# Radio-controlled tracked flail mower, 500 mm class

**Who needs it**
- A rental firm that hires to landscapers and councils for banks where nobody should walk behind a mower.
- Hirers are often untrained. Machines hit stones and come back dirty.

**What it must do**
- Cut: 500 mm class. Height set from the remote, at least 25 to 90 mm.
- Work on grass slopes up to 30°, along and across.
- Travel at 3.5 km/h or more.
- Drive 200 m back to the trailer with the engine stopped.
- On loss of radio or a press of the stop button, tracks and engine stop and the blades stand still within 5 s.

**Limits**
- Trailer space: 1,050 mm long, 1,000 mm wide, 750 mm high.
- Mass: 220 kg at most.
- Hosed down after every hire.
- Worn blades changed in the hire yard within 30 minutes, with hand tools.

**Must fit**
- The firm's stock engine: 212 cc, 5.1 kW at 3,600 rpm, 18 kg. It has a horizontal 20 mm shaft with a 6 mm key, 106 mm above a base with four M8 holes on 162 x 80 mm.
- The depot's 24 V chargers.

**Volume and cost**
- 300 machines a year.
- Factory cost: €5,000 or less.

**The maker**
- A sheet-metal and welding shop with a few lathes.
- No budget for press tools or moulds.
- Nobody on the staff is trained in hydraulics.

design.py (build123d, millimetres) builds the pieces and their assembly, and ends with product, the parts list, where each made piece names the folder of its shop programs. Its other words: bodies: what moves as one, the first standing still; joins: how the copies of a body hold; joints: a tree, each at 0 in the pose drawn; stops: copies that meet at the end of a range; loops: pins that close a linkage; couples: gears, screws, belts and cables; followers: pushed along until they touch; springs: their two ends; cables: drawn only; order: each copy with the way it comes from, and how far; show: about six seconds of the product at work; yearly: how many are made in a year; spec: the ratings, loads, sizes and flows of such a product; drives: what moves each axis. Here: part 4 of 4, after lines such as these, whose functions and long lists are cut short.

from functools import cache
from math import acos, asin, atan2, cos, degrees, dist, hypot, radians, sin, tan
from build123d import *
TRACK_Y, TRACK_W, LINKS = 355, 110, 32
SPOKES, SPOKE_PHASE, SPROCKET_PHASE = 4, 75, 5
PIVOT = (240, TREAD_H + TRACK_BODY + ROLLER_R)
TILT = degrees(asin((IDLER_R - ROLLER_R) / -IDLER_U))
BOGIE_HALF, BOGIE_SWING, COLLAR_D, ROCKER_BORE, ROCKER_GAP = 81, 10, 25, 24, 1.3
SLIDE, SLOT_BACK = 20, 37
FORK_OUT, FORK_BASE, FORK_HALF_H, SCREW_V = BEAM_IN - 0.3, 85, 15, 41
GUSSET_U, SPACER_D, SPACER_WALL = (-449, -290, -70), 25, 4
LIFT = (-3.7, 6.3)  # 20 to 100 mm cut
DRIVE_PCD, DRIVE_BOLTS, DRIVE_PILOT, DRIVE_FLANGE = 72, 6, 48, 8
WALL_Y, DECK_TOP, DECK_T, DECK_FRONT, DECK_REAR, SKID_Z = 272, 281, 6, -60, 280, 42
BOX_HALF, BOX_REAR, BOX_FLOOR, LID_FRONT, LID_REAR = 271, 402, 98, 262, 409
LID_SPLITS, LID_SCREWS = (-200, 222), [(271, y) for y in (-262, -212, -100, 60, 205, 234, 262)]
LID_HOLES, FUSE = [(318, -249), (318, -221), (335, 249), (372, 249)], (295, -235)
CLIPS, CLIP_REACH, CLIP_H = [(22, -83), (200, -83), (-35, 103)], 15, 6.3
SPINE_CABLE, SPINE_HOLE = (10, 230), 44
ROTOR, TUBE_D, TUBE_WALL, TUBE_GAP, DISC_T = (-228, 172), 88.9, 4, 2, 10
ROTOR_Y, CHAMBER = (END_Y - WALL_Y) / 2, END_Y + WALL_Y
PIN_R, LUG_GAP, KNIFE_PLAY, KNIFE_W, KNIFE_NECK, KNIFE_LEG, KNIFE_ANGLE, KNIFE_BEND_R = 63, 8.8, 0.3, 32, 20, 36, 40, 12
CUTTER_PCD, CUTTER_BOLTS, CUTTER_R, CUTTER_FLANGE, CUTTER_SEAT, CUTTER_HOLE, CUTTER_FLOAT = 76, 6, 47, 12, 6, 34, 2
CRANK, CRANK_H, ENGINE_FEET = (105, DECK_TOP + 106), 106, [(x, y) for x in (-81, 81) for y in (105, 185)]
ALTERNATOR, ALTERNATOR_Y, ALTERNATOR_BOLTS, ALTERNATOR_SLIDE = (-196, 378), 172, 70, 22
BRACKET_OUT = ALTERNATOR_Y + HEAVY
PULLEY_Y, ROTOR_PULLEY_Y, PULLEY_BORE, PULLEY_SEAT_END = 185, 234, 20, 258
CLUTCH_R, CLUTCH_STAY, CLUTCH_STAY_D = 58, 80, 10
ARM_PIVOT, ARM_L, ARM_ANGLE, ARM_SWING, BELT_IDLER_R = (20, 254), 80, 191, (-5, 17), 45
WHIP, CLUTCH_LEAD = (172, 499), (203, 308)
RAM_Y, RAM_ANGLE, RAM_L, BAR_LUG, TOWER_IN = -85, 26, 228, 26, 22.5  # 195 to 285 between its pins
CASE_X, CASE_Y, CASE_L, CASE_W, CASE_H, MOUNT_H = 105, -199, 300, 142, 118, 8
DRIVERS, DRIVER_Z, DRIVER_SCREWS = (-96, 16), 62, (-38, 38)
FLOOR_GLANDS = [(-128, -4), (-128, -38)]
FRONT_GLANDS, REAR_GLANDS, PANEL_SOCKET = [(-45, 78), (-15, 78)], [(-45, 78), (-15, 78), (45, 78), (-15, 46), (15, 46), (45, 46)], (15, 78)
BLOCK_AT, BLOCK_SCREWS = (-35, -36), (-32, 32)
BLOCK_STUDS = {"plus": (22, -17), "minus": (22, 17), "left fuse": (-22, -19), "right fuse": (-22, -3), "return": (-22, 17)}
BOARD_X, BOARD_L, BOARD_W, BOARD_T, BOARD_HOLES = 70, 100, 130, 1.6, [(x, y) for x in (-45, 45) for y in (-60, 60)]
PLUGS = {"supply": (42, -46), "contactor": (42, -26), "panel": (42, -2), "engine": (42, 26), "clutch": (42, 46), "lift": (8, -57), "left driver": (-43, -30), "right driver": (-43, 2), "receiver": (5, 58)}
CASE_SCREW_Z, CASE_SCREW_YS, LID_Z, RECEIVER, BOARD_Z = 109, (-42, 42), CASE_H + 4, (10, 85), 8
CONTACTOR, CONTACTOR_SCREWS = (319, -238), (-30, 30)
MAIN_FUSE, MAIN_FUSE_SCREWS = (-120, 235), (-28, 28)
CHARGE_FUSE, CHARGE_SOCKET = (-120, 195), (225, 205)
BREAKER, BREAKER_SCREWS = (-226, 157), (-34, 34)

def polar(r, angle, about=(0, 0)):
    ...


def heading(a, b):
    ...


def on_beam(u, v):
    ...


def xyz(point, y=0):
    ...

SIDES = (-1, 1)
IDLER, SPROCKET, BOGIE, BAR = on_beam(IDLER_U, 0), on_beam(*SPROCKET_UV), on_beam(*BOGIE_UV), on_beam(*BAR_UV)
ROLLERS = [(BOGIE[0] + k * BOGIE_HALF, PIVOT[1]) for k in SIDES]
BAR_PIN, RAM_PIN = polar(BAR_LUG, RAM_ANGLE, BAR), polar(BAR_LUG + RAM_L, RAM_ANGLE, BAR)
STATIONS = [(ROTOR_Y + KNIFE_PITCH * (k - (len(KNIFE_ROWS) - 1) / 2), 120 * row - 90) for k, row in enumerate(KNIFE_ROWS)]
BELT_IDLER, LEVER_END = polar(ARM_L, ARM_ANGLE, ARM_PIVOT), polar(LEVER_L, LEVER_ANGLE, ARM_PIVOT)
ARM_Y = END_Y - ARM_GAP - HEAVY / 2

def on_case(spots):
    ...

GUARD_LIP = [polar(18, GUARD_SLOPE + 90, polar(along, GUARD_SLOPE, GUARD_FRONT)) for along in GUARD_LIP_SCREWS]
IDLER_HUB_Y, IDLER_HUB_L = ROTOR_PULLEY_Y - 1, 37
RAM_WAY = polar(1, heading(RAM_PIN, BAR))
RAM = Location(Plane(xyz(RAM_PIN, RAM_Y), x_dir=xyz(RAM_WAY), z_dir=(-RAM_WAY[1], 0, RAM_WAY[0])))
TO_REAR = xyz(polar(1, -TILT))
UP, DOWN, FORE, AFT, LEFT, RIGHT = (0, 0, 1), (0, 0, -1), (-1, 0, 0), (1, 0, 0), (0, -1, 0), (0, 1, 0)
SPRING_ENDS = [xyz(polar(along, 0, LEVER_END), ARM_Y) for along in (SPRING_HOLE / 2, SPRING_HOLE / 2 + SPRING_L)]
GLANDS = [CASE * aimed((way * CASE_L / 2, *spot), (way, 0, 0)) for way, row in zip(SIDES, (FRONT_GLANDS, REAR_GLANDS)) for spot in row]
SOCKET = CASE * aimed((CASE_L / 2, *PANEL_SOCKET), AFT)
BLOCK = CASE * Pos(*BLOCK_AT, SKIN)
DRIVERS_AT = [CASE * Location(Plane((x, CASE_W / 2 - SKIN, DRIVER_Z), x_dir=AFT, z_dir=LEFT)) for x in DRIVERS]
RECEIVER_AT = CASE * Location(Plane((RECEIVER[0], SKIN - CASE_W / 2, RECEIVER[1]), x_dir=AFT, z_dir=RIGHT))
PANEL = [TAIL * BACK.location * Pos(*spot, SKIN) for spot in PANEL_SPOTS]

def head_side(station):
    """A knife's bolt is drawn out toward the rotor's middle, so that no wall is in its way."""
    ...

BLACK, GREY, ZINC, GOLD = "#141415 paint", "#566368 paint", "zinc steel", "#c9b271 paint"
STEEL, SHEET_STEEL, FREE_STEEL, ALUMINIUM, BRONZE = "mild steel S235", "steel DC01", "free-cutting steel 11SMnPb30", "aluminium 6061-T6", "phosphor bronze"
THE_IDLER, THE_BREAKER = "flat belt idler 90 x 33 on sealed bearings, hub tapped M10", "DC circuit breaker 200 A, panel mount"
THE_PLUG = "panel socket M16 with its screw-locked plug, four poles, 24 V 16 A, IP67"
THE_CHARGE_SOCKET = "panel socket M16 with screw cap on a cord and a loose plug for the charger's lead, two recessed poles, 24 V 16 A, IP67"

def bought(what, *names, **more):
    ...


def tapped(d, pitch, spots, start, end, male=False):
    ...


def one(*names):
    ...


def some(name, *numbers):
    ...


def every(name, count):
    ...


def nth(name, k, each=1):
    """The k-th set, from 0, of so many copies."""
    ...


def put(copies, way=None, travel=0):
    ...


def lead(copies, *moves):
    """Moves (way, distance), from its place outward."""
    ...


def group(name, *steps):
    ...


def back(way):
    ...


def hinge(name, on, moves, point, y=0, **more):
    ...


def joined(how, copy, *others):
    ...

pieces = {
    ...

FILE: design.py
    **bought("sealed DC contactor 250 A, 24 V coil", "Contactor", material="PA6-GF30", finish="black plastic", grams=450, threads=tapped(5, 0.8, [(x, 0) for x in CONTACTOR_SCREWS], 0, 9)),
    **bought(THE_BREAKER, "Breaker", material="PA6-GF30", finish="white plastic", grams=240, threads=tapped(4, 0.7, [(0, y) for y in BREAKER_SCREWS], 0, -10)),
    **bought(THE_BREAKER, "Breaker toggle", material="PA6-GF30", finish="#1c8fd0 plastic", grams=5),
    **bought("brushless motor driver 24 V 50 A, 100 A peak, cooled through its base", "Motor driver", material="aluminium 6063-T6", finish="aluminium", grams=400, threads=tapped(4, 0.7, [(x, 0) for x in DRIVER_SCREWS], 0, 10)),
    **bought("two-pole distribution block 250 A with two 100 A fuses", "Terminal block", material="PA6-GF30", finish="#b02a22 plastic", grams=220, threads=tapped(4, 0.7, [(x, 0) for x in BLOCK_SCREWS], 0, 10)),
    **bought("bolt-down fuse holder with a 15 A fuse", "Charge fuse", material="PA6-GF30", finish="black plastic", grams=70, threads=tapped(4, 0.7, [(x, 0) for x in MAIN_FUSE_SCREWS], 0, -10)),
    **bought(THE_CHARGE_SOCKET, "Charge socket", material="PA6", finish="black plastic", grams=10, threads=tapped(16, 1.5, [(0, 0)], 0, -8, True) + tapped(14, 1, [(0, 0)], 3, 12, True)),
    **bought(THE_CHARGE_SOCKET, "Charge cap", material="PA6", finish="black plastic", grams=5, threads=tapped(14, 1, [(0, 0)], 3, 12)),
    **bought("bolt-down fuse holder with a 100 A fuse", "Main fuse", material="PA6-GF30", finish="black plastic", grams=70, threads=tapped(4, 0.7, [(x, 0) for x in MAIN_FUSE_SCREWS], 0, -10)),
    **bought("radio receiver 2.4 GHz, six channels, 5 V, failsafe, with aerial socket", "Receiver", material="ABS", finish="black plastic", grams=25),
    **bought("whip aerial 2.4 GHz with side foot and coaxial lead", "Aerial", material="ABS", finish="black plastic", grams=45),
    **bought(THE_PLUG, "Panel socket", material="PA6", finish="black plastic", grams=10, threads=tapped(16, 1.5, [(0, 0)], 0, -8, True) + tapped(14, 1, [(0, 0)], 3, 12, True)),
    **bought(THE_PLUG, "Panel plug", material="PA6", finish="black plastic", grams=18, threads=tapped(14, 1, [(0, 0)], 3, 12)),
    **bought("emergency stop button 22 mm, 24 V 10 A, two opening contacts", "Stop button", material="PA6", finish="red plastic", grams=60, threads=tapped(22, 1.5, [(0, 0)], 0, -10, True)),
    **bought("latching power switch 22 mm, 24 V 16 A", "Power switch", material="PA6", finish="green plastic", grams=35, threads=tapped(22, 1.5, [(0, 0)], 0, -10, True)),
    **bought("panel voltmeter 22 mm, 24 V", "Voltmeter", material="PA6", finish="black plastic", grams=25, threads=tapped(22, 1.5, [(0, 0)], 0, -10, True)),
    **bought("panel nut M22 x 1.5", "Panel nut", material="PA6", finish="black plastic", threads=tapped(22, 1.5, [(0, 0)], 0, 6)),
    **bought("rubber mount 20 x 8, two M6 studs", "Rubber mount", material="rubber NR", finish="black rubber", grams=15, threads=tapped(6, 1, [(0, 0)], 0, -6, True) + tapped(6, 1, [(0, 0)], MOUNT_H, MOUNT_H + 10, True)),
    **bought("self-adhesive EPDM foam tape 25 x 3", "Battery pad", "Retainer pad", material="foam", finish="black rubber"),
    **bought("self-adhesive EPDM foam tape 10 x 6", "Lid gasket", material="foam", finish="black rubber"),
    **bought("self-adhesive rubber strip 25 x 8", "Cover pad", material="rubber EPDM", finish="black rubber"),
    **bought("panel fuse holder 6.3 x 32 with a 15 A fuse", "Fuse holder", material="bakelite", finish="black plastic", grams=15, threads=tapped(12, 1, [(0, 0)], 0, -8, True)),
    **bought("panel nut M12 x 1", "Fuse nut", material="PA6", finish="black plastic", threads=tapped(12, 1, [(0, 0)], 0, 3)),
    **bought("rubber-lined P-clip DIN 3016, 8 mm", "Cable clip", material=STEEL, finish=ZINC, grams=8),
    **bought("rubber grommet 18 x 11", "Grommet", material="rubber EPDM", finish="black rubber"),
    **bought("rubber grommet 18 x 11 for 6 mm plate", "Bracket grommet", material="rubber EPDM", finish="black rubber"),
    **bought("rubber grommet 44 x 37 for 6 mm plate", "Spine grommet", material="rubber EPDM", finish="black rubber"),
}

# Screws in tapped holes and the plain M16 nuts are set with medium thread locker, which is not among the joins
# The M16 axle and pivot bolts are tightened to 120 N m, the knife bolts to 45
bodies, joins, joints, stops, couples, drives = {"frame": one("Left side plate")}, [], [], [], [], []
welding, running_gear, hanging, closing = [put(one("Left side plate")), put(every("Cross tube", 2), RIGHT, 30), put(one("Right side plate"), RIGHT, 30)], [], [], []

for k, (side, hand, plate) in enumerate(zip(SIDES, ("left", "right"), one("Left side plate", "Right side plate"))):
    outward, inward, off_beam, y = (0, side, 0), (0, -side, 0), xyz(polar(1, 90 - TILT)), side * TRACK_Y
    mine = lambda *names: [f"{name}-{k + 1}" for name in names]
    cheeks, gussets = mine("Inner cheek", "Beam cheek"), mine("Tension gusset", "Middle gusset", "Rear gusset")
    top, between, spacer, eye, track_name = mine("Beam top", "Bogie spacer", "Pivot spacer", "Bar eye", "Track")

    # Track frame, MIG welded
    joins += joined("weld", plate, *every("Cross tube", 2), spacer, eye, *gussets) + joined("weld", top, *cheeks, *gussets) + joined("weld", gussets[0], cheeks[1]) + joined("weld", between, *cheeks) + joined("weld", cheeks[0], spacer, *gussets)
    welding += [group(f"{hand} beam", put(cheeks[:1]), put([between], outward, 30), put(cheeks[1:], outward, 30), put([top], UP, 30)),
                put([spacer], outward, 30), put([f"@{hand} beam"], outward, 60), lead(gussets[:2], (off_beam, 52), (outward, 130)), put(gussets[2:], off_beam, 200), put([eye], UP, 30)]

    # Wheels, each on two bearings and two bushes
    wheel_names = [f"{hand} {name}" for name in ("front idler", "rear idler", "front roller", "rear roller")]
    wheels = mine("Front idler") + nth("Roller", k, 3)
    bushes = [nth("Idler bush", k, 2), nth("Rear bush", k, 2), nth("Bogie bush", 2 * k, 2), nth("Bogie bush", 2 * k + 1, 2)]
    inner_rings = [nth("Wheel bearing inner", 4 * k + n, 2) for n in range(4)]
    for n, (name, wheel) in enumerate(zip(wheel_names, wheels)):
        outer_rings = nth("Wheel bearing outer", 4 * k + n, 2)
        bodies[name] = [wheel, *outer_rings]
        joins += joined("press", wheel, *outer_rings)
        running_gear.append(group(name, put([wheel]), *[put([outer, inner], way, 25) for outer, inner, way in zip(outer_rings, inner_rings[n], (inward, outward))],
                                  *[put([bush], way, 50) for bush, way in zip(bushes[n], (inward, outward))]))

    # Bogie
    rockers, rocker_bushes, bogie_washers = nth("Rocker", k, 2), nth("Rocker bush", k, 2), nth("Bogie washer", k, 2)
    bodies[f"{hand} bogie"] = rockers + nth("Roller bolt", k, 2) + nth("Roller nut", k, 2) + bushes[2] + bushes[3] + inner_rings[2] + inner_rings[3]
    joints.append(hinge(f"{hand} bogie", "frame", f"{hand} bogie", BOGIE, y, range=[-BOGIE_SWING, BOGIE_SWING], holds_by="load"))
    joints += [hinge(name, f"{hand} bogie", name, point, y) for name, point in zip(wheel_names[2:], ROLLERS)]
    stops += [{"joint": f"{hand} bogie", "at": way * BOGIE_SWING, "between": [pair[1], cheeks[1]]} for way, pair in zip((1, -1), bushes[2:])]
    running_gear += [put([f"@{name}"], DOWN, 100) for name in wheel_names[2:]]
    running_gear += [put([copies[n]], way, 40) for n, way in enumerate((inward, outward)) for copies in (rocker_bushes, rockers, bogie_washers)]
    running_gear += [put(mine("Bogie bolt") + nth("Roller bolt", k, 2), inward, 150), put(mine("Bogie nut") + nth("Roller nut", k, 2), outward, 40)]

    # Front idler on its tension fork
    idler_washers = nth("Idler washer", k, 2)
    bodies[f"{hand} fork"] = mine("Fork plate", "Tension screw", "Fork nut", "Idler bolt", "Idler nut") + nth("Fork arm", k, 2) + idler_washers + bushes[0] + inner_rings[0]
    joins += joined("weld", *mine("Fork plate"), *nth("Fork arm", k, 2))
    bodies[f"{hand} tension nuts"] = mine("Tension nut", "Jam nut")  # drawn jammed on the gusset; they are slackened and turned one by one
    joints += [{"name": f"{hand} tension", "type": "slide", "on": "frame", "moves": f"{hand} fork", "at": xyz(IDLER, y), "axis": TO_REAR, "range": [-SLIDE, SLIDE], "holds_by": [idler_washers[1], cheeks[1]]},
               {"name": f"{hand} tension nut", "type": "hinge", "on": "frame", "moves": f"{hand} tension nuts", "at": xyz(on_beam(GUSSET_U[0], SCREW_V), y), "axis": TO_REAR},
               hinge(wheel_names[0], f"{hand} fork", wheel_names[0], IDLER, y), hinge(wheel_names[1], "frame", wheel_names[1], PIVOT, y)]
    stops += [{"joint": f"{hand} tension", "at": -SLIDE, "between": [*mine("Idler bolt"), cheeks[1]]}, {"joint": f"{hand} tension", "at": SLIDE, "between": mine("Fork nut", "Tension nut")}]
    couples += [{"follows": f"{hand} tension", "drive": f"{hand} tension nut", "ratio": -1.75 / 360, "between": mine("Tension screw", name)} for name in ("Tension nut", "Jam nut")]
    running_gear += [group(f"{hand} fork", put(mine("Fork plate")), put(nth("Fork arm", k, 2), back(TO_REAR), 30), put(mine("Tension screw"), back(TO_REAR), 170), put(mine("Fork nut"), TO_REAR, 80), put(mine("Tension nut"), TO_REAR, 60)),
                     put([f"@{hand} fork"], back(TO_REAR), 260), lead(mine("Jam nut"), (TO_REAR, 40), (UP, 200)), put([f"@{wheel_names[0]}"], back(TO_REAR), 160),
                     put(idler_washers[:1], inward, 60), put(idler_washers[1:], outward, 30), put(mine("Idler bolt"), inward, 140), put(mine("Idler nut"), outward, 40)]

    # Drive: gearmotor, keyed axle, outer bearing, sprocket
    bodies[f"{hand} sprocket"] = mine("Gearmotor output", "Drive axle", "Gearmotor key", "Sprocket key", "Axle bearing inner", "Inner spacer", "Axle spacer", "Sprocket", "Sprocket washer", "Castle nut", "Split pin")
    joins.append([*mine("Axle housing", "Circlip"), "snap"])
    joints.append(hinge(f"{hand} track", "frame", f"{hand} sprocket", SPROCKET, y))
    drives.append({"joint": f"{hand} track", "by": mine("Gearmotor", "Gearmotor output"), "rated": 58, "peak": 145, "speed": 720, "brake": True})
    couples += [{"follows": name, "drive": f"{hand} track", "between": [wheel, *mine("Sprocket")], "belt": track_name} for name, wheel in zip(wheel_names, wheels)]
    running_gear += [put(mine("Gearmotor", "Gearmotor output"), UP, 250), put(mine("Inner spacer"), outward, 150),
                     group(f"{hand} housing", put(mine("Axle housing")), put(mine("Axle bearing outer", "Axle bearing inner"), outward, 30), put(mine("Circlip"), outward, 20)),
                     put([f"@{hand} housing"], outward, 150), put(nth("Drive screw", k, DRIVE_BOLTS), outward, 140), put(mine("Axle spacer"), outward, 100), put(mine("Sprocket"), UP, 200),
                     group(f"{hand} axle", put(mine("Drive axle")), put(mine("Gearmotor key"), xyz(polar(1, SPROCKET_PHASE)), 20)), lead([f"@{hand} axle"], (inward, 215), (UP, 200)),
                     put(mine("Sprocket key"), outward, 70), put(mine("Sprocket washer"), outward, 60), put(mine("Castle nut"), outward, 60), put(mine("Split pin"), xyz(polar(1, SPROCKET_PHASE + 90)), 50)]

    # One bolt through rear idler, side plate and deck
    hanging += [put(mine("Pivot shim"), DOWN, 60), put([f"@{wheel_names[1]}"], AFT, 120), put(mine("Pivot bolt"), outward, 180), lead(mine("Pivot washer"), (inward, 45), (DOWN, 50)), lead(mine("Pivot nut"), (inward, 40), (DOWN, 50)),
                put(mine("Guide screw"), outward, 150), lead(mine("Guide nut"), (inward, 25), (FORE, 100))]
    closing.append({"put": [track_name], "in_place": "wound"})  # an endless track, levered over the wheels with the front idler slid back

joins += joined("weld", "Cross bar-1", *every("Bar lug", 2))

# Deck, MIG welded
WALLS, TOWERS, COVER_SIDES = one("Left wall", "Right wall"), every("Tower plate", 2), one("Left cover side", "Right cover side")
joins += [[wall, other, "weld"] for wall in WALLS for other in one("Front panel", "Engine plate", "Bulkhead")] + joined("weld", "Front stay-1", *one("Left wall", "Alternator bracket"))
joins += joined("weld", "Hood-1", *one("Left wall", "End plate", "Alternator bracket", "Curtain rail", "Deck spine", "Bracket rib", "Engine plate"), *TOWERS)
joins += joined("weld", "Engine plate-1", *one("End plate", "Bulkhead", "Alternator bracket", "Deck spine", "Spring lug", "Bay rear"), "Bracket rib-2", *TOWERS)
joins += [[strip_name, plate, "weld"] for strip_name in one("Bay front", "Bay rear") for plate in one("End plate", "Right wall")] + joined("weld", "Curtain rail-1", *one("Left wall", "End plate"))
joins += joined("weld", "Alternator bracket-1", "Clutch stay-1", *every("Bracket rib", 2)) + joined("weld", "Bulkhead-1", "Deck spine-1")
joins += joined("weld", "Battery box-1", *one("Bulkhead", "Breaker guard")) + joined("weld", "Battery lid-1", *every("Rear stay", 2))
deck_weldment = group("deck weldment", put(one("Left wall")), put(one("Hood", "Front panel"), RIGHT, 30), put(one("Curtain rail"), FORE, 30), put(one("Engine plate"), UP, 30), put(one("Bulkhead"), AFT, 30),
                      put(one("Deck spine"), RIGHT, 280), put(one("End plate"), RIGHT, 70), put(TOWERS + one("Alternator bracket", "Spring lug"), UP, 60), put(every("Bracket rib", 2), UP, 160), put(one("Clutch stay"), RIGHT, 60),
                      put(one("Bay front", "Bay rear"), RIGHT, 60), put(one("Right wall"), RIGHT, 30), group("front stay", put(one("Front stay")), put(nth("Stay nut", 0, 2), DOWN, 20)), put(["@front stay"], UP, 200),
                      put(one("Battery box"), AFT, 30), put(one("Breaker guard"), AFT, 30))

# Rotor and its swinging knives. It is MIG welded in a jig that holds the finished stubs in line, then balanced, which is no step of its pieces
DISCS, LUGS, ENDS = every("Rotor disc", 2), every("Rotor lug", 2 * len(STATIONS)), (LEFT, RIGHT)
bodies["rotor"] = one("Rotor tube", "Plain stub", "Driven stub", "Stub circlip", "Rotor spacer", "Rotor pulley", "Pulley key") + DISCS + LUGS + every("Rotor bearing inner", 2)
bodies["rotor"] += ["Pulley washer-2", "Pulley bolt-2"] + [copy for name in ("Knife bush", "Knife bolt", "Knife nut") for copy in every(name, len(STATIONS))]
joins += joined("weld", "Rotor tube-1", *DISCS, *LUGS) + joined("snap", "Rotor housing-2", "Rotor circlip-1") + joined("snap", "Plain stub-1", "Stub circlip-1")
rotor_steps = [put(one("Rotor tube"))] + [put(nth("Rotor lug", k, 2), xyz(polar(1, angle)), 30) for k, (_, angle) in enumerate(STATIONS)]
for k, (way, shaft) in enumerate(zip(ENDS, one("Plain stub", "Driven stub"))):
    joins += [[DISCS[k], shaft, "weld"], [shaft, *nth("Rotor bearing inner", k), "press"]]
    rotor_steps += [group(f"stub {k + 1}", put([shaft]), put([DISCS[k]], back(way), 30)), put([f"@stub {k + 1}"], way, 80)]
for k, (y, angle) in enumerate(STATIONS):
    radial, aside, inward, pair = xyz(polar(1, angle)), xyz(polar(1, angle + 70)), (0, head_side((y, angle)), 0), nth("Knife", k, 2)
    for n, copy in enumerate(pair, 2 * k + 1):
        bodies[f"knife {n}"] = [copy]
        joints.append(hinge(f"knife {n}", "rotor", f"knife {n}", polar(PIN_R, angle, ROTOR), y, slack=True))
    rotor_steps += [group(f"knives {k + 1}", put(nth("Knife bush", k)), *[put([copy], way, 15) for copy, way in zip(pair, ENDS)]), put([f"@knives {k + 1}"], radial, 90),
                    lead(nth("Knife bolt", k), (inward, 33), (aside, 110)), lead(nth("Knife nut", k), (back(inward), 15), (aside, 110))]
rotor_bearing = lambda k: nth("Rotor bearing outer", k) + nth("Rotor bearing inner", k)
housing_steps = lambda k: (put(nth("Rotor housing", k)), put(nth("Rotor carrier", k), ENDS[k], 20), put(nth("Housing screw", k, CUTTER_BOLTS), ENDS[k], 30))
rotor_steps += [put(rotor_bearing(0), LEFT, 70), put(one("Stub circlip"), LEFT, 20), group("floating end", *housing_steps(0)), put(["@floating end"], LEFT, 70),
                group("fixed end", *housing_steps(1), put(rotor_bearing(1), LEFT, 40), put(one("Rotor circlip"), LEFT, 20)), put(["@fixed end"], RIGHT, 90), put(one("Rotor spacer"), RIGHT, 60),
                put(one("Pulley key"), AFT, 100), put(one("Rotor pulley"), RIGHT, 40), put(["Pulley washer-2"], RIGHT, 30), put(["Pulley bolt-2"], RIGHT, 40)]

bodies["crankshaft"] = one("Crankshaft", "Engine pulley", "Clutch pulley", "Crank key", "Pulley washer", "Pulley bolt")
bodies["alternator"] = one("Alternator shaft", "Alternator pulley") + ["Pulley key-2", "Pulley washer-3", "Pulley bolt-3"]
bodies["idler arm"] = one("Idler arm", "Arm boss", "Idler spacer", "Belt idler hub", "Belt idler washer", "Belt idler bolt")
bodies["belt idler"], bodies["actuator"], bodies["actuator rod"] = one("Belt idler"), one("Actuator"), one("Actuator rod")
ENGINE_PARTS = one("Engine", "Engine shroud", "Fuel tank", "Tank cap", "Cleaner bowl", "Cleaner lid", "Cleaner knob", "Muffler", "Key box")
DECK_COUNTS = {
    "Tower plate": 2, "Bracket rib": 2, "Guard bar bolt": 2, "Guide pad": 2, "Guide screw": 2, "Guide nut": 2, "Curtain strip": 2, "Curtain screw": 8, "Curtain nut": 8, "Rotor housing": 2, "Rotor bearing outer": 2,
    "Rotor carrier": 2, "Housing screw": 2 * CUTTER_BOLTS, "Carrier screw": 8, "Actuator spacer": 2, "Foot washer": 4, "Engine nut": 4, "Cable clip": len(CLIPS), "Clip screw": len(CLIPS), "Stay nut": 4,
    "Engine washer": 4, "Engine bolt": 4, "Alternator washer": 4, "Alternator bolt": 4, "Rotor belt": 2, "Belt guard screw": 2, "Guard lip screw": len(GUARD_LIP), "Pan nut": 2, "Pan screw": 2,
    "Battery": 2, "Strap screw": 2, "Strap nut": 2, "Retainer washer": 4, "Retainer screw": 4, "Retainer nut": 4, "Contactor screw": 2, "Breaker screw": 2, "Main fuse screw": 2, "Charge fuse screw": 2, "Rear stay": 2,
    "Lid screw": len(LID_SCREWS), "Grommet": 4, "Rubber mount": 4, "Mount nut": 4, "Gland": len(GLANDS), "Gland nut": len(GLANDS) + 1, "Motor gland": 2, "Motor gland nut": 2,
    "Clinch nut": 4, "Motor driver": 2, "Driver screw": 4, "Block screw": 2, "Standoff": 4, "Board screw": 4, "Control lid screw": 4, "Cover pad": 2, "Bonnet screw": 2, "Tail screw": 2, "Panel nut": 3}
all_of = lambda *names: [copy for name in names for copy in every(name, DECK_COUNTS[name])]
bodies["deck"] = WALLS + COVER_SIDES + ENGINE_PARTS + all_of(*DECK_COUNTS) + one(
    "End plate", "Hood", "Curtain rail", "Bay front", "Bay rear", "Deck spine", "Front panel", "Engine plate", "Alternator bracket", "Clutch stay", "Spring lug", "Front stay", "Bulkhead", "Battery box", "Breaker guard",
    "Guard bar", "Curtain", "Rear curtain", "Rotor circlip", "Clutch field", "Bracket grommet", "Spine grommet", "Alternator", "Arm bush", "Arm washer", "Arm bolt", "Arm nut", "Idler spring", "Alternator belt", "Belt guard", "Belt pan",
    "Tower pin", "Clevis split pin", "Battery strap", "Battery retainer", "Contactor", "Breaker", "Breaker toggle", "Main fuse", "Charge fuse", "Charge socket", "Charge nut", "Charge cap", "Battery lid", "Left lid", "Right lid", "Fuse holder", "Fuse nut", "Battery pad", "Retainer pad",
    "Control box", "Heat sink", "Terminal block", "Control board", "Panel socket", "Panel plug", "Control lid", "Lid gasket", "Receiver", "Aerial", "Aerial screw", "Bonnet", "Cover tail", "Stop button", "Power switch", "Voltmeter")
joins += [[side, panel, "weld"] for side in COVER_SIDES for panel in one("Bonnet", "Cover tail")]  # TIG, ground flush; so is the mitre within each side
joins += joined("weld", "Idler arm-1", "Arm boss-1") + joined("press", "Belt pan-1", *all_of("Pan nut"))
joins += joined("press", "Battery retainer-1", *all_of("Retainer nut")) + joined("press", "Front stay-1", *nth("Stay nut", 0, 2)) + [[f"Rear stay-{k}", f"Stay nut-{k + 2}", "press"] for k in (1, 2)]
joins += joined("glue", "Battery strap-1", "Battery pad-1") + joined("glue", "Battery retainer-1", "Retainer pad-1") + joined("glue", "Battery box-1", *all_of("Cover pad")) + joined("glue", "Control lid-1", "Lid gasket-1")
joins += joined("press", "Control box-1", *all_of("Clinch nut", "Standoff")) + joined("glue", "Control box-1", "Receiver-1")  # the receiver is on double-sided foam tape

RAM_RANGE = [dist(BAR_PIN, polar(dist(PIVOT, RAM_PIN), heading(PIVOT, RAM_PIN) - angle, PIVOT)) - RAM_L for angle in LIFT]
joints += [
    hinge("lift", "frame", "deck", PIVOT, range=list(LIFT)),
    hinge("actuator swing", "deck", "actuator", RAM_PIN, RAM_Y, range=[-12, 12]),
    {"name": "actuator", "type": "slide", "on": "actuator", "moves": "actuator rod", "at": xyz(RAM_PIN, RAM_Y), "axis": xyz(RAM_WAY), "range": RAM_RANGE},
    hinge("engine", "deck", "crankshaft", CRANK, PULLEY_Y), hinge("rotor", "deck", "rotor", ROTOR, ROTOR_Y),
    hinge("alternator", "deck", "alternator", ALTERNATOR, PULLEY_Y), hinge("idler arm", "deck", "idler arm", ARM_PIVOT, ARM_Y, range=list(ARM_SWING)),
    hinge("belt idler", "idler arm", "belt idler", BELT_IDLER, IDLER_HUB_Y + IDLER_HUB_L / 2)]
stops += [{"joint": "idler arm", "at": angle, "between": one("Idler spacer", "End plate")} for angle in ARM_SWING]
drives += [{"joint": "actuator", "by": one("Actuator", "Actuator rod"), "rated": 1500, "peak": 2000, "speed": 9, "brake": True},
           {"joint": "engine", "by": one("Engine", "Crankshaft"), "rated": 13.5, "peak": 14.5, "speed": 21600}]  # a petrol engine at its governed speed, started and stopped by the board
couples += [{"follows": "rotor", "drive": "engine", "between": one("Rotor pulley", "Clutch pulley"), "belt": "Rotor belt-1"},
            {"follows": "belt idler", "drive": "engine", "between": one("Belt idler", "Clutch pulley"), "belt": "Rotor belt-1", "crossed": True},
            {"follows": "alternator", "drive": "engine", "between": one("Alternator pulley", "Engine pulley"), "belt": "Alternator belt-1"}]

gland_ways = [FORE] * len(FRONT_GLANDS) + [AFT] * (len(REAR_GLANDS) + 1)
control_box = group(
    "control box", put(one("Control box")), put(all_of("Standoff"), DOWN, 20), *[lead(nth("Clinch nut", k, 2), (way, 15), (UP, 30)) for k, way in enumerate((AFT, FORE))],
    put(one("Control board", "Terminal block"), UP, 130), put(all_of("Board screw"), UP, 130), put(all_of("Block screw"), DOWN, 40),
    *[step for k, (copy, way) in enumerate(zip(all_of("Gland") + one("Panel socket"), gland_ways)) for step in (put([copy], way, 20), lead(nth("Gland nut", k), (back(way), 15), (UP, 130)))],
    put(all_of("Motor gland"), DOWN, 20), lead(all_of("Motor gland nut"), (UP, 20), (AFT, 20), (UP, 120)),
    lead(all_of("Motor driver"), (AFT, 8), (UP, 130)), put(one("Heat sink"), RIGHT, 30), put(all_of("Driver screw"), RIGHT, 50), put(one("Receiver"), UP, 60))
deck = group(
    "deck", deck_weldment, put(["@deck weldment"]),
    *[step for k, (copy, way) in enumerate(zip(one("Curtain", "Rear curtain"), (FORE, AFT)))
      for step in (put([copy], DOWN, 130), put(nth("Curtain strip", k), DOWN, 130), put(nth("Curtain screw", k, 4), way, 40), lead(nth("Curtain nut", k, 4), (back(way), 20), (DOWN, 130)))],
    put(one("Guard bar"), FORE, 60), *[put(nth("Guard bar bolt", k), way, 30) for k, way in enumerate(ENDS)],
    group("rotor", *rotor_steps), put(["@rotor"], DOWN, 280), *[lead(nth("Carrier screw", k, 4), (back(way), 12), (DOWN, 200)) for k, way in enumerate(ENDS)],
    group("idler arm", put(one("Idler arm")), put(one("Arm boss"), LEFT, 40), put(one("Arm bush"), RIGHT, 40)), put(["@idler arm"], DOWN, 260),
    put(one("Arm washer"), DOWN, 240), lead(one("Arm bolt"), (LEFT, 60), (DOWN, 240)), lead(one("Arm nut"), (RIGHT, 20), (DOWN, 240)),
    lead(one("Idler spacer"), (RIGHT, 20), (UP, 200)), put(one("Belt idler hub", "Belt idler"), UP, 250), put(one("Belt idler washer"), DOWN, 220), lead(one("Belt idler bolt"), (LEFT, 45), (DOWN, 220)),
    put(one("Idler spring"), UP, 200), put(one("Bracket grommet", "Spine grommet"), LEFT, 20), put(all_of("Cable clip"), UP, 250), put(all_of("Clip screw"), UP, 250),
    put(ENGINE_PARTS + one("Crankshaft"), UP, 300), put(all_of("Engine washer"), DOWN, 250), put(all_of("Engine bolt"), DOWN, 250),
    *[step for name in ("Foot washer", "Engine nut") for step in (lead(nth(name, 0, 2), (UP, 17), (FORE, 40), (LEFT, 500)), lead(nth(name, 1, 2), (UP, 17), (AFT, 290)))],
    lead(one("Alternator", "Alternator shaft"), (LEFT, 45), (UP, 60), (FORE, 250)), put(all_of("Alternator washer"), RIGHT, 60), put(all_of("Alternator bolt"), RIGHT, 60),
    lead(["Crank key-1", "Pulley key-2"], (AFT, 10), (RIGHT, 50), (UP, 100)), put(one("Engine pulley"), RIGHT, 100), lead(one("Alternator pulley"), (RIGHT, 30), (UP, 150)), put(one("Clutch field", "Clutch pulley"), RIGHT, 80),
    lead(some("Pulley washer", 1, 3), (RIGHT, 20), (UP, 150)), put(some("Pulley bolt", 1, 3), RIGHT, 100),
    {"put": one("Alternator belt"), "in_place": "wound"},  # an endless belt, slipped over the pulleys with the alternator slid back
    *[{"put": [name], "in_place": "wound"} for name in all_of("Rotor belt")],  # slipped over the pulleys with the engine slid forward, then over the idler's flat rim
    group("belt pan", put(one("Belt pan")), lead(all_of("Pan nut"), (RIGHT, 10), (UP, 30))), put(["@belt pan"], DOWN, 230), lead(all_of("Pan screw"), (LEFT, 20), (DOWN, 60)),
    put(one("Belt guard"), UP, 260), put(all_of("Belt guard screw"), UP, 380), put(all_of("Guard lip screw"), RIGHT, 120), put(one("Aerial"), RIGHT, 120), put(one("Aerial screw"), RIGHT, 120),
    put(one("Charge fuse"), UP, 150), put(all_of("Charge fuse screw"), AFT, 30), put(one("Charge socket"), AFT, 30), lead(one("Charge nut"), (FORE, 15), (UP, 200)), put(one("Charge cap"), AFT, 30),
    put(one("Main fuse"), UP, 100), put(all_of("Main fuse screw"), AFT, 30), *[put(nth("Cover pad", k), way, 20) for k, way in enumerate(ENDS)],
    lead(one("Breaker", "Breaker toggle"), (FORE, 30), (UP, 200)), put(all_of("Breaker screw"), AFT, 70),
    group("retainer", put(one("Battery retainer")), put(one("Retainer pad"), FORE, 20), *[put(nth("Retainer nut", k, 2), back(way), 20) for k, way in enumerate(ENDS)]), put(["@retainer"], UP, 200),
    *[step for k, way in enumerate(ENDS) for step in (put(nth("Retainer washer", k, 2), way, 20), put(nth("Retainer screw", k, 2), way, 30))],
    put(one("Contactor", "Battery"), UP, 200), put(some("Battery", 2), UP, 200), group("strap", put(one("Battery strap")), put(one("Battery pad"), DOWN, 180)), put(["@strap"], UP, 200),
    put(all_of("Contactor screw", "Strap screw"), DOWN, 70), put(all_of("Strap nut"), UP, 200),
    group("battery lid", put(one("Battery lid")), put(all_of("Rear stay"), UP, 20), put(nth("Stay nut", 1, 2), FORE, 130)),
    group("left lid", put(one("Left lid")), put(nth("Grommet", 0, 2) + one("Fuse holder"), UP, 45), put(one("Fuse nut"), DOWN, 45)), group("right lid", put(one("Right lid")), put(nth("Grommet", 1, 2), UP, 20)),
    put(["@left lid"], UP, 380), put(["@right lid"], UP, 380), put(["@battery lid"], AFT, 160), put(all_of("Lid screw"), UP, 380),
    put(all_of("Rubber mount"), UP, 250), control_box, lead(["@control box"], (UP, 30), (LEFT, 220)), put(all_of("Mount nut"), UP, 300),
    group("control lid", put(one("Control lid")), put(one("Lid gasket"), DOWN, 30)), put(["@control lid"], UP, 250), *[lead(nth("Control lid screw", k, 2), (way, 15), (UP, 250)) for k, way in enumerate((FORE, AFT))],
    *[put(nth("Pivot bush", k), way, 30) for k, way in enumerate(ENDS)])
cover = group(
    "cover", put(one("Left cover side")), put(one("Bonnet", "Cover tail"), RIGHT, 90), put(one("Right cover side"), RIGHT, 90),
    put(one("Stop button", "Power switch", "Voltmeter"), list(PANEL[0].z_axis.direction), 80), lead(all_of("Panel nut"), (back(PANEL[0].z_axis.direction), 50), (DOWN, 300)))
order = [
    *welding, *running_gear, deck, put(["@deck"], UP, 330), put(all_of("Guide pad"), FORE, 90), *hanging,
    group("cross bar", put(one("Cross bar")), put(some("Bar lug", 1), LEFT, 200), put(some("Bar lug", 2), RIGHT, 370)), put(["@cross bar"], UP, 300), put(one("Tie rod"), LEFT, 760),
    lead(one("Actuator", "Actuator rod"), (UP, 25), (FORE, 60), (UP, 330)), lead(all_of("Actuator spacer"), (UP, 25), (FORE, 90), (UP, 250)), put(one("Tower pin"), LEFT, 200), lead(one("Rod pin"), (LEFT, 55), (UP, 250)),
    lead(every("Clevis split pin", 2), (UP, 22), (FORE, 90), (UP, 250)),
    *[put(nth(name, k), way, 100) for k, way in enumerate(ENDS) for name in ("Eye washer", "Eye nut")], *closing,
    put(one("Panel plug"), AFT, 200), cover, put(["@cover"], UP, 480), put(all_of("Bonnet screw"), UP, 120), put(all_of("Tail screw"), AFT, 100)]


def cable(d, colour, *points):
    """Points (x, y, z, direction) on the deck, or on the body named after them."""
    return {"d": d, "finish": f"{colour} rubber", "through": [[body[0] if body else "deck", [x, y, z], list(Vector(way).normalized())] for x, y, z, way, *body in points]}


def through_gland(k, way):
    """Both mouths of a wall gland, in the order in which a cable that runs this way along x meets them."""
    mouths = sorted((tuple((GLANDS[k] * Pos(0, 0, z)).position) for z in (-9, 26)), key=lambda p: p[0] * way[0])
    return [(*mouth, way) for mouth in mouths]


def at_plug(name, way=DOWN):
    return (CASE_X + BOARD_X + PLUGS[name][0], CASE_Y + PLUGS[name][1], DECK_TOP + MOUNT_H + BOARD_Z + BOARD_T + 1, way)


def at_stud(name, way=DOWN):
    return (*(BLOCK * Pos(*BLOCK_STUDS[name], 26)).position, way)


def at_driver(k, x, z, way=RIGHT):
    return (*(DRIVERS_AT[k] * Pos(x, z, 50)).position, way)


def beside(points, dy):
    return [(x, y + dy, z, way) for x, y, z, way in points]


def through_clips(clips):
    return [(x + 12 * end, y, DECK_TOP + CLIP_H, AFT) for x, y in clips for end in SIDES]


def through_lid(k, way):
    return [(*LID_HOLES[k], DECK_TOP + 1 + 4 * end * way[2], way) for end in SIDES]


# Cables of several cores are one line each, and their keyed plugs, ring lugs and boots are left to the sockets and studs; coil cable and control lead share a gland with a two-hole insert
# Supply rails
#   Battery, 24 V, 80 A and 200 A peak: two 12 V 20 Ah batteries in series, 200 A breaker, 250 A contactor, 250 A distribution block; 35 mm2.
#   Charge, 28 V, 70 A: the alternator's plus goes by the starter's post and a 100 A fuse straight to the batteries, and its minus to the block; 16 mm2.
#     So the batteries always buffer it, and it feeds nothing past an open breaker.
#   Depot charger, 24 V, 12 A at most by its fuse, or less if the batteries' maker says so: from the socket in the battery box's rear wall by a 15 A fuse to the main fuse's battery end, and straight to the batteries' minus; 2.5 mm2.
#   Control, 24 V, 10 A: from between breaker and contactor through a 15 A fuse to the board's own and its suppressor, and back to the block; 1.5 mm2.
#   Safe, 24 V, 8 A: Control after power switch and stop button; it feeds contactor coil, brakes, clutch, lift, starter and the ignition relay,
#     and it precharges the drivers through R11 before the contactor closes.
#   Logic, 5 V, 0.5 A: the board's converter, after the power switch; microcontroller and receiver.
# Loads and inputs
#   Track motors, 40 A each and 100 A peak: one driver each, behind its own 100 A fuse in the block (16 mm2); phases (6 mm2), Hall sensors and brake share the motor cable.
#   Brakes, 0.6 A each: Q1 on the board, by the drivers' signal cables.  Contactor coil, 0.3 A: Q2, by the coil cable.
#   Blade clutch, 2 A: Q3, by the clutch cable, on a radio channel of its own; it is out while the starter runs, and its brake stops the rotor in under 2 s.
#   Lift actuator, 2.5 A, with its limit switches: relays K1 and K2, by the lift cable.
#   Starter solenoid, 1.5 A: K3.  Magneto: earthed by K4 when it drops; the low-oil switch is the engine's own.  Both by the engine cable.
#   Starter motor: on the Charge rail, with an earth strap from the engine to the alternator's minus.
#   Stop button, power switch and voltmeter: the panel cable, with a loop and a plug for lifting the cover off.  Receiver: six channels to the board, and a lead to the aerial.
#   Stop button or breaker kills the Safe rail: the contactor opens, the brakes close, the clutch drops out and the engine stops.
ALTERNATOR_SOCKET = ALTERNATOR_Y - 146
cables = [
    cable(10, "red", (295, -161, 272, LEFT), (335, -212, 258, (1, -0.4, -0.5)), (383, -214, 197, DOWN)),
    cable(10, "red", (383, -238, 197, UP), (351, -231, 228, (-1, 0.3, 0)), (319, -226, 190, DOWN), (319, -226, 172, DOWN)),
    cable(10, "red", (319, -250, 172, UP), *through_lid(0, UP), (318, -249, 328, UP), *through_gland(2, FORE), (123, -246, 360, (-1, 0, -0.4)), at_stud("plus")),
    cable(10, "red", (295, 4, 272, RIGHT), (295, 20, 272, RIGHT)),
    cable(10, "black", (295, 185, 272, RIGHT), (295, 222, 240, DOWN), (315, 235, 212, (0.83, 0.56, 0)), (335, 249, 240, UP), *through_lid(2, UP), (328, 200, 330, LEFT), (330, -104, 355, LEFT),
          *through_gland(4, FORE), (150, -195, 367, (-1, -0.6, 0)), at_stud("minus")),
    cable(8, "red", (299, -160, 273, (1, -1, 0)), (324, -189, 264, (1, -0.7, -0.5)), (369, -190, 245, (1, 0.5, -0.4)), (389, MAIN_FUSE[0] - 35, MAIN_FUSE[1], RIGHT)),
    cable(8, "red", (389, MAIN_FUSE[0] + 35, MAIN_FUSE[1], RIGHT), (378, 205, 232, RIGHT), (372, 249, 268, UP), *through_lid(3, UP), (362, 240, 340, (-0.4, -0.4, 1)), (300, 160, 394, (-0.8, -0.6, 0.2)), (230, 123, 397, FORE)),
    cable(4, "red", (389, CHARGE_FUSE[0] - 22, MAIN_FUSE[1] - 13, DOWN), (389, CHARGE_FUSE[0] - 22, CHARGE_FUSE[1] + 13, DOWN)),
    cable(4, "red", (389, CHARGE_FUSE[0] + 35, CHARGE_FUSE[1], RIGHT), (385, 150, 198, RIGHT), (369, 200, 201, RIGHT), (BOX_REAR - 14, CHARGE_SOCKET[0] - 3, CHARGE_SOCKET[1], AFT)),
    cable(4, "black", (299, 184, 273, (1, 1, 0)), (324, 213, 264, (1, 0.7, -0.5)), (354, 228, 225, (0.5, 0, -1)), (BOX_REAR - 14, CHARGE_SOCKET[0] + 3, CHARGE_SOCKET[1], AFT)),
    cable(5, "grey", (342, -238, 135, AFT), (353, -228, 165, UP), (325, -215, 230, UP), *beside(through_lid(1, UP) + [(318, -221, 328, UP)] + through_gland(3, FORE), 2.2), (217, -219, 335, DOWN), at_plug("contactor")),
    cable(4, "red", (315, -226, 166, FORE), (295, -227, 190, UP), (*FUSE, 245, UP)),
    cable(4, "red", (FUSE[0] + 5, FUSE[1] + 2.5, 256, (1, 0.5, 0)), *beside(through_lid(1, UP) + [(318, -221, 328, UP)] + through_gland(3, FORE), -2.7), (217, -236, 335, DOWN), at_plug("supply")),
    cable(4, "black", at_stud("minus", UP), (150, -228, 342, AFT), (213, -245, 325, DOWN), at_plug("supply")),
    cable(3, "red", at_stud("plus", UP), (150, -254, 338, AFT), (214, -245, 322, DOWN), at_plug("supply")),
    cable(6, "grey", (*(PANEL[2] * Pos(0, 0, -22)).position - (0, 9, 0), LEFT), (385, -75, 430, DOWN), (362, 0, 385, RIGHT), (355, 70, 345, DOWN), (355, 0, 315, LEFT), (358, -135, 345, LEFT), (*(SOCKET * Pos(0, 0, 42)).position, FORE)),
    cable(6, "grey", (*(SOCKET * Pos(0, 0, -14)).position, FORE), (217, -195, 335, DOWN), at_plug("panel")),
    cable(4, "grey", (*(PANEL[2] * Pos(0, 0, -22)).position + (0, 9, 0), RIGHT), (*(PANEL[1] * Pos(0, 0, -22)).position - (0, 9, 0), RIGHT)),
    cable(4, "grey", (*(PANEL[1] * Pos(0, 0, -22)).position + (0, 9, 0), RIGHT), (*(PANEL[0] * Pos(0, 0, -22)).position - (0, 9, 0), RIGHT)),
    cable(6, "black", (258, -62, 437, DOWN), (285, -80, 375, (0.5, -0.6, -0.6)), (308, -120, 337, LEFT), *through_gland(7, FORE), (217, -168, 312, (-0.2, -0.3, -1)), at_plug("engine")),
    cable(5, "black", (*xyz(polar(CLUTCH_R, -25, CRANK), 214), (1, 0, -0.5)), (200, 212, 325, (0.3, -0.4, -1)), *[(*xyz(CLUTCH_LEAD, y), LEFT) for y in (BRACKET_OUT + 6, ALTERNATOR_Y - 4)],
          (250, 130, 296, (0.5, -1, 0)), (290, -100, 300, LEFT), (312, -180, 318, LEFT), *through_gland(5, FORE), (222, -180, 325, (-0.2, 1, -0.2)), at_plug("clutch")),
    cable(5, "black", (*xyz((WHIP[0] + 8, WHIP[1] + 22), BRACKET_OUT + 8), AFT), (225, 180, 480, (0.4, -0.3, -1)), (268, 90, 345, (0.2, -1, -0.4)), (315, -140, 325, LEFT), *through_gland(6, FORE),
          (175, -235, 378, (-1, -0.6, 0.2)), (*(RECEIVER_AT * Pos(24, 0, 8)).position, FORE)),
    cable(6, "black", (*(RAM * Pos(120, -19.5, 40)).position, LEFT, "actuator"), (-190, -195, 345, (0.4, -1, 0)), *through_gland(0, AFT), (60, -238, 385, AFT), (155, -240, 355, (1, -0.3, -0.8)), at_plug("lift")),
    cable(8, "red", (ALTERNATOR[0] - 8, ALTERNATOR_SOCKET, ALTERNATOR[1], LEFT), (-140, -30, 335, (1, -0.1, -0.6)), (-40, -38, 300, (1, -0.3, -0.2)), *through_clips(CLIPS[:2]), (262, -22, 325, (0.2, 1, 0.6)), (272, 55, 385, (0, 0.9, 0.4)), (230, 91, 397, FORE)),
    cable(8, "black", (ALTERNATOR[0] + 8, ALTERNATOR_SOCKET, ALTERNATOR[1], LEFT), (-118, -45, 350, LEFT), (-118, -150, 350, LEFT), *through_gland(1, AFT), (10, -216, 362, (1, 0, -0.3)), at_stud("return")),
    cable(8, "black", (ALTERNATOR[0], ALTERNATOR_SOCKET, ALTERNATOR[1] - 8, LEFT), (-160, 0, 350, (1, 0, -0.6)), (-95, 45, 305, (0.6, 0.7, -0.3)), *through_clips(CLIPS[2:]), (9, CLIPS[2][1], 288, AFT)),
    cable(5, "grey", (*(RECEIVER_AT * Pos(18, 0, 15)).position, RIGHT), (180, -205, 350, (0.3, 1, -0.5)), (184, -150, 330, (0, 0.5, -1)), at_plug("receiver")),
]
for k, (side, hand, (x, y)) in enumerate(zip(SIDES, ("left", "right"), on_case(FLOOR_GLANDS[::-1]))):  # the left motor's cable takes the outer gland
    inside = [] if side < 0 else [(38, -231, 367, (-1, -0.2, 0))]
    crossing = [(-12, -172, 188, (0.3, 1, -0.3))] if side < 0 else [(-20, -150, 208, RIGHT), *[(*xyz(SPINE_CABLE, 20 * end), RIGHT) for end in SIDES]]
    cables += [cable(12, "black", at_driver(k, -39, 0, LEFT), *inside, (x, y, 298, DOWN), (x, y, 260, DOWN), *crossing, (90, side * 93, 182, AFT, "frame"), (124, side * 93, 182, AFT, "frame")),
               cable(8, "red", at_stud(f"{hand} fuse", UP), at_driver(k, 39, 12)), cable(8, "black", at_stud("minus" if k else "return", UP), at_driver(k, 39, 0)),
               cable(4, "grey", at_driver(k, 39, -14, LEFT), at_plug(f"{hand} driver"))]

product = {
    "name": "Radio-controlled tracked flail mower",
    "yearly": 300,
    "pieces": pieces,
    "bodies": bodies,
    "joins": joins,
    "joints": joints,
    "stops": stops,
    "loops": [{"between": ["actuator rod", "frame"], "at": xyz(BAR_PIN, RAM_Y), "axis": [0, 1, 0]}],
    "couples": couples,
    "drives": drives,
    "springs": [{"copy": "Idler spring-1", "from": ["idler arm", SPRING_ENDS[0]], "to": ["deck", SPRING_ENDS[1]]}],
    "followers": [{"joint": "idler arm", "between": one("Belt idler", "Rotor belt"), "toward": 1}],
    "cables": cables,
    "order": order,
    "show": [{"move": {"actuator": RAM_RANGE[1]}, "seconds": 1},
             {"move": {"engine": 1440, "actuator": RAM_RANGE[0]}, "seconds": 1.5},
             {"move": {"engine": 4320, "left track": -540, "right track": -540}, "seconds": 2.5, "steady": True},
             {"move": {"engine": 5760, "left track": -360, "right track": -720, "actuator": 0}, "seconds": 1.5}],
    "spec": {"grams": 180000, "volts": 24,
             "work": [{"drive": "actuator", "by": "motor", "out": "lift", "travel": LIFT[1] - LIFT[0], "rated": 1500}],
             "loads": [{"joint": "left track", "newton_metres": 145}, {"joint": "right track", "newton_metres": 145}, {"joint": "rotor", "newton_metres": 19}]},
}
